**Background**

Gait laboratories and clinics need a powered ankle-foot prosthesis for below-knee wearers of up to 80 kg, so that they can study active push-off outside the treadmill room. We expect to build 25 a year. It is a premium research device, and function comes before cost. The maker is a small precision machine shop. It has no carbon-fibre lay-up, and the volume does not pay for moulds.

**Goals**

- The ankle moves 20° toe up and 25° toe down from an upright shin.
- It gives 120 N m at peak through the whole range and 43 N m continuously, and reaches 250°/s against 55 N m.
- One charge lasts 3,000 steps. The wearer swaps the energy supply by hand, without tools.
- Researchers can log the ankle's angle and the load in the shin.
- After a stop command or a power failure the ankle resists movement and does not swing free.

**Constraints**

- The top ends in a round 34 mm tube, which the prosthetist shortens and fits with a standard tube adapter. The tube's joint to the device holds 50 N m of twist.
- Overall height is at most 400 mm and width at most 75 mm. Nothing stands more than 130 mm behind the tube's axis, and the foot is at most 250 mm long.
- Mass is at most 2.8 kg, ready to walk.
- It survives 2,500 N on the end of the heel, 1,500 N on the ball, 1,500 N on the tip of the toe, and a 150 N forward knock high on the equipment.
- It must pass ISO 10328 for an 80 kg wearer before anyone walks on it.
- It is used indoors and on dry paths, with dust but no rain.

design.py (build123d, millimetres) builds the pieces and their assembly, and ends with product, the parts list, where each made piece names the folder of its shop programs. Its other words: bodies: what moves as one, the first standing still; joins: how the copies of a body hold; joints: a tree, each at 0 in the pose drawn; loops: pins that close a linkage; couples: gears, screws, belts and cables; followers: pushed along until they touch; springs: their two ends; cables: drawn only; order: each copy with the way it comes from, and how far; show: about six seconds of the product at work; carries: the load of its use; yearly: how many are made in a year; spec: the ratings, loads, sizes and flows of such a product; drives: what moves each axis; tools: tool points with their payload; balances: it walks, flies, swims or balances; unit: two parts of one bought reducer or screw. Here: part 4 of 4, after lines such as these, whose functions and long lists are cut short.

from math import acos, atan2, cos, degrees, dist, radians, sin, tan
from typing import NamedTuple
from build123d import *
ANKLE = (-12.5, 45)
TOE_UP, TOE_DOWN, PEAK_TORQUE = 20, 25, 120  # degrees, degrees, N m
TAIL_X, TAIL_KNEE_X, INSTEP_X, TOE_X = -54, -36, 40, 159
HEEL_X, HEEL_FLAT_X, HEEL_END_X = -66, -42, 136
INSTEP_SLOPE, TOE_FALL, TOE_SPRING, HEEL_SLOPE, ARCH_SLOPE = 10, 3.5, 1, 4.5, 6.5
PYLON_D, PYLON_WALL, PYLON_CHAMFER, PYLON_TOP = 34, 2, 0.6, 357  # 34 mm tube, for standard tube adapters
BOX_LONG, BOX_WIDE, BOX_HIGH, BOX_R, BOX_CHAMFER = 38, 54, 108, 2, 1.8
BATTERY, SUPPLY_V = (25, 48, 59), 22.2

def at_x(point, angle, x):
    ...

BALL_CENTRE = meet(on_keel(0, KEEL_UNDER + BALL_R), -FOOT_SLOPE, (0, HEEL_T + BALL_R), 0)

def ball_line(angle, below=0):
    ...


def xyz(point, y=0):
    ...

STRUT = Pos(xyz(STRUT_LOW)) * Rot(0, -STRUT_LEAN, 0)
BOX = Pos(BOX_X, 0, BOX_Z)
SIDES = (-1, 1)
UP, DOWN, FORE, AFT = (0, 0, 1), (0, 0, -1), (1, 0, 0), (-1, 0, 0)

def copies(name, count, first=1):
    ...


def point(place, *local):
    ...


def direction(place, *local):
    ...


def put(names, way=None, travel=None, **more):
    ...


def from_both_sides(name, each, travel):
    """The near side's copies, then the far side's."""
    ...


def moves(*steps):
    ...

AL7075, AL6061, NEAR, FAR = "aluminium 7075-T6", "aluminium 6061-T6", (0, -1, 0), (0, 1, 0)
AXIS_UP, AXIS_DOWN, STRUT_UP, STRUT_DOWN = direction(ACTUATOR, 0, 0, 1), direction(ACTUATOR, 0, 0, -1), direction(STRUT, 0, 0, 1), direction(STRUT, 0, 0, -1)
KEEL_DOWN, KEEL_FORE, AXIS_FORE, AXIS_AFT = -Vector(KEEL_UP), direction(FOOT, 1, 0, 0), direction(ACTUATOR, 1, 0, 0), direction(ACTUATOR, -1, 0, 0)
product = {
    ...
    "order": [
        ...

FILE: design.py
        {"group": "post", "steps": [
            put("Box bracket-1"), put("Box base-1", UP, 10), put(copies("Base screw", 2), UP, 15), put("Cable bush-1", UP, 35), put("Heat plate-1", UP, 10), put(copies("Heat plate screw", 2), UP, 45)]},
        {"group": "box", "steps": [
            put("Box-1"), put(copies("Board insert", 6) + copies("Lid insert", 5), AFT, 45), put(copies("Floor insert", 4), DOWN, 15), put("Controller board-1", path=moves((-1, 0, 0), (0, 0, 8), (-2, 0, 0), (0, 0, 4), (-40, 0, 0))),
            put("Battery contacts-1", AFT, 45), put(copies("Board screw", 6), AFT, 45), put("@post", DOWN, 45), put(copies("Box screw", 4), DOWN, 12),
            put("Servo drive-1", path=moves((-10, 0, 0), (0, 0, -2), (-30, 0, 0))), put(copies("Heat sink screw", 4), AFT, 45), put("Phase relay-1", path=moves((0, 0, 1), (0, 10, 0), (-30, 0, 0))),
            put("Braking resistor-1", path=moves((0, 0, 3), (0, -9, 0), (-30, 0, 0))), put("Resistor screw-1", DOWN, 12),
            put("Data socket-1", FAR, 20), put("Button nut-3", path=moves((0, -10, 0), (-40, 0, 0)))]},
        {"group": "barrel", "steps": [put("Strut barrel-1"), put("Strut eye-1", STRUT_UP, 10)]},
        {"group": "strut", "steps": [put("Strut sleeve-1"), put("Strut guide-1", STRUT_UP, 40), put("Strut spring-1", STRUT_UP, 65), put("@barrel", STRUT_UP, 65)]},
        put("@foot"), put("@actuator", AXIS_UP, 40), *from_both_sides("Crank pin", 1, 25), put(copies("Cross pin", 2), AXIS_AFT, 25),
        put("@cage", FORE, 230), put("@shaft", FAR, 65), put("Shaft set screw-1", KEEL_FORE, 40), put("@encoder", FAR, 15), put(copies("Cover screw", 2), FAR, 15),
        put("Base ring-1", UP, 115), put("Clamp-1", UP, 100), put(copies("Clamp screw", 4), UP, 110), put("@pylon", UP, 75), put("Pinch bolt-1", NEAR, 30),
        *[put(f"@bracket {k}", (0, side, 0), 25) for k, side in enumerate(SIDES, 1)], *from_both_sides("Bracket dowel", 2, 25), *from_both_sides("Bracket screw", 2, 25),
        *from_both_sides("Trunnion washer", 1, 10), *from_both_sides("Trunnion screw", 1, 15),
        *[put(f"@arm {k}", (0, side, 0), 25) for k, side in enumerate(SIDES, 1)], *from_both_sides("Arm screw", 3, 20),
        put("@box", AFT, 40), *from_both_sides("Knuckle dowel", 1, 25), *from_both_sides("Knuckle screw", 1, 25),
        put("Gauge plug-1", DOWN, 6), put(["Post tie-1", "Stay tie-1"], in_place="tied"), put("@lid", AFT, 20), put(copies("Lid screw", 4), AFT, 12),
        put("Battery-1", AFT, 35), put("@door", path=moves((0, 0, -1.6), (-15, 0, 0))), put("Thumb screw-1", AFT, 12),
        put("@strut", direction(STRUT, 1, 0, 0), 30), put(["Upper strut pin-1", "Lower strut pin-1"], NEAR, 45),
    ],
    "show": [{"move": {"ankle": angle}, "seconds": seconds} for angle, seconds in ((-7, 0.6), (TOE_UP, 2), (-20, 1), (4, 1.4), (0, 0.8))],
    "spec": {
        "grams": 2550,
        "volts": SUPPLY_V,
        "watts": 200,
        "loads": [
            {"on": "Pylon-1", "newtons": round(1000 * PEAK_TORQUE / (PYLON_TOP - ANKLE[1])), "way": FORE, "at": [0, 0, PYLON_TOP]},  # the ankle's peak torque, which comes down the pylon
            {"on": "Heel leaf-1", "newtons": 2500, "way": UP, "at": [HEEL_X + 3, 0, 0]},  # a hard landing on its end
            {"on": "Heel leaf-1", "newtons": 1500, "way": UP, "at": [round(BALL_CENTRE[0]), 0, 0]},
            {"on": "Keel leaf-1", "newtons": 1500, "way": UP, "at": xyz(at_x(*ball_line(TOE_SPRING), TOE_X - 3))},  # push-off, on the toe's tip
            {"on": "Box-1", "newtons": 150, "way": FORE, "at": point(BOX, 0, 0, BOX_HIGH)},  # a knock
        ],
    },
}
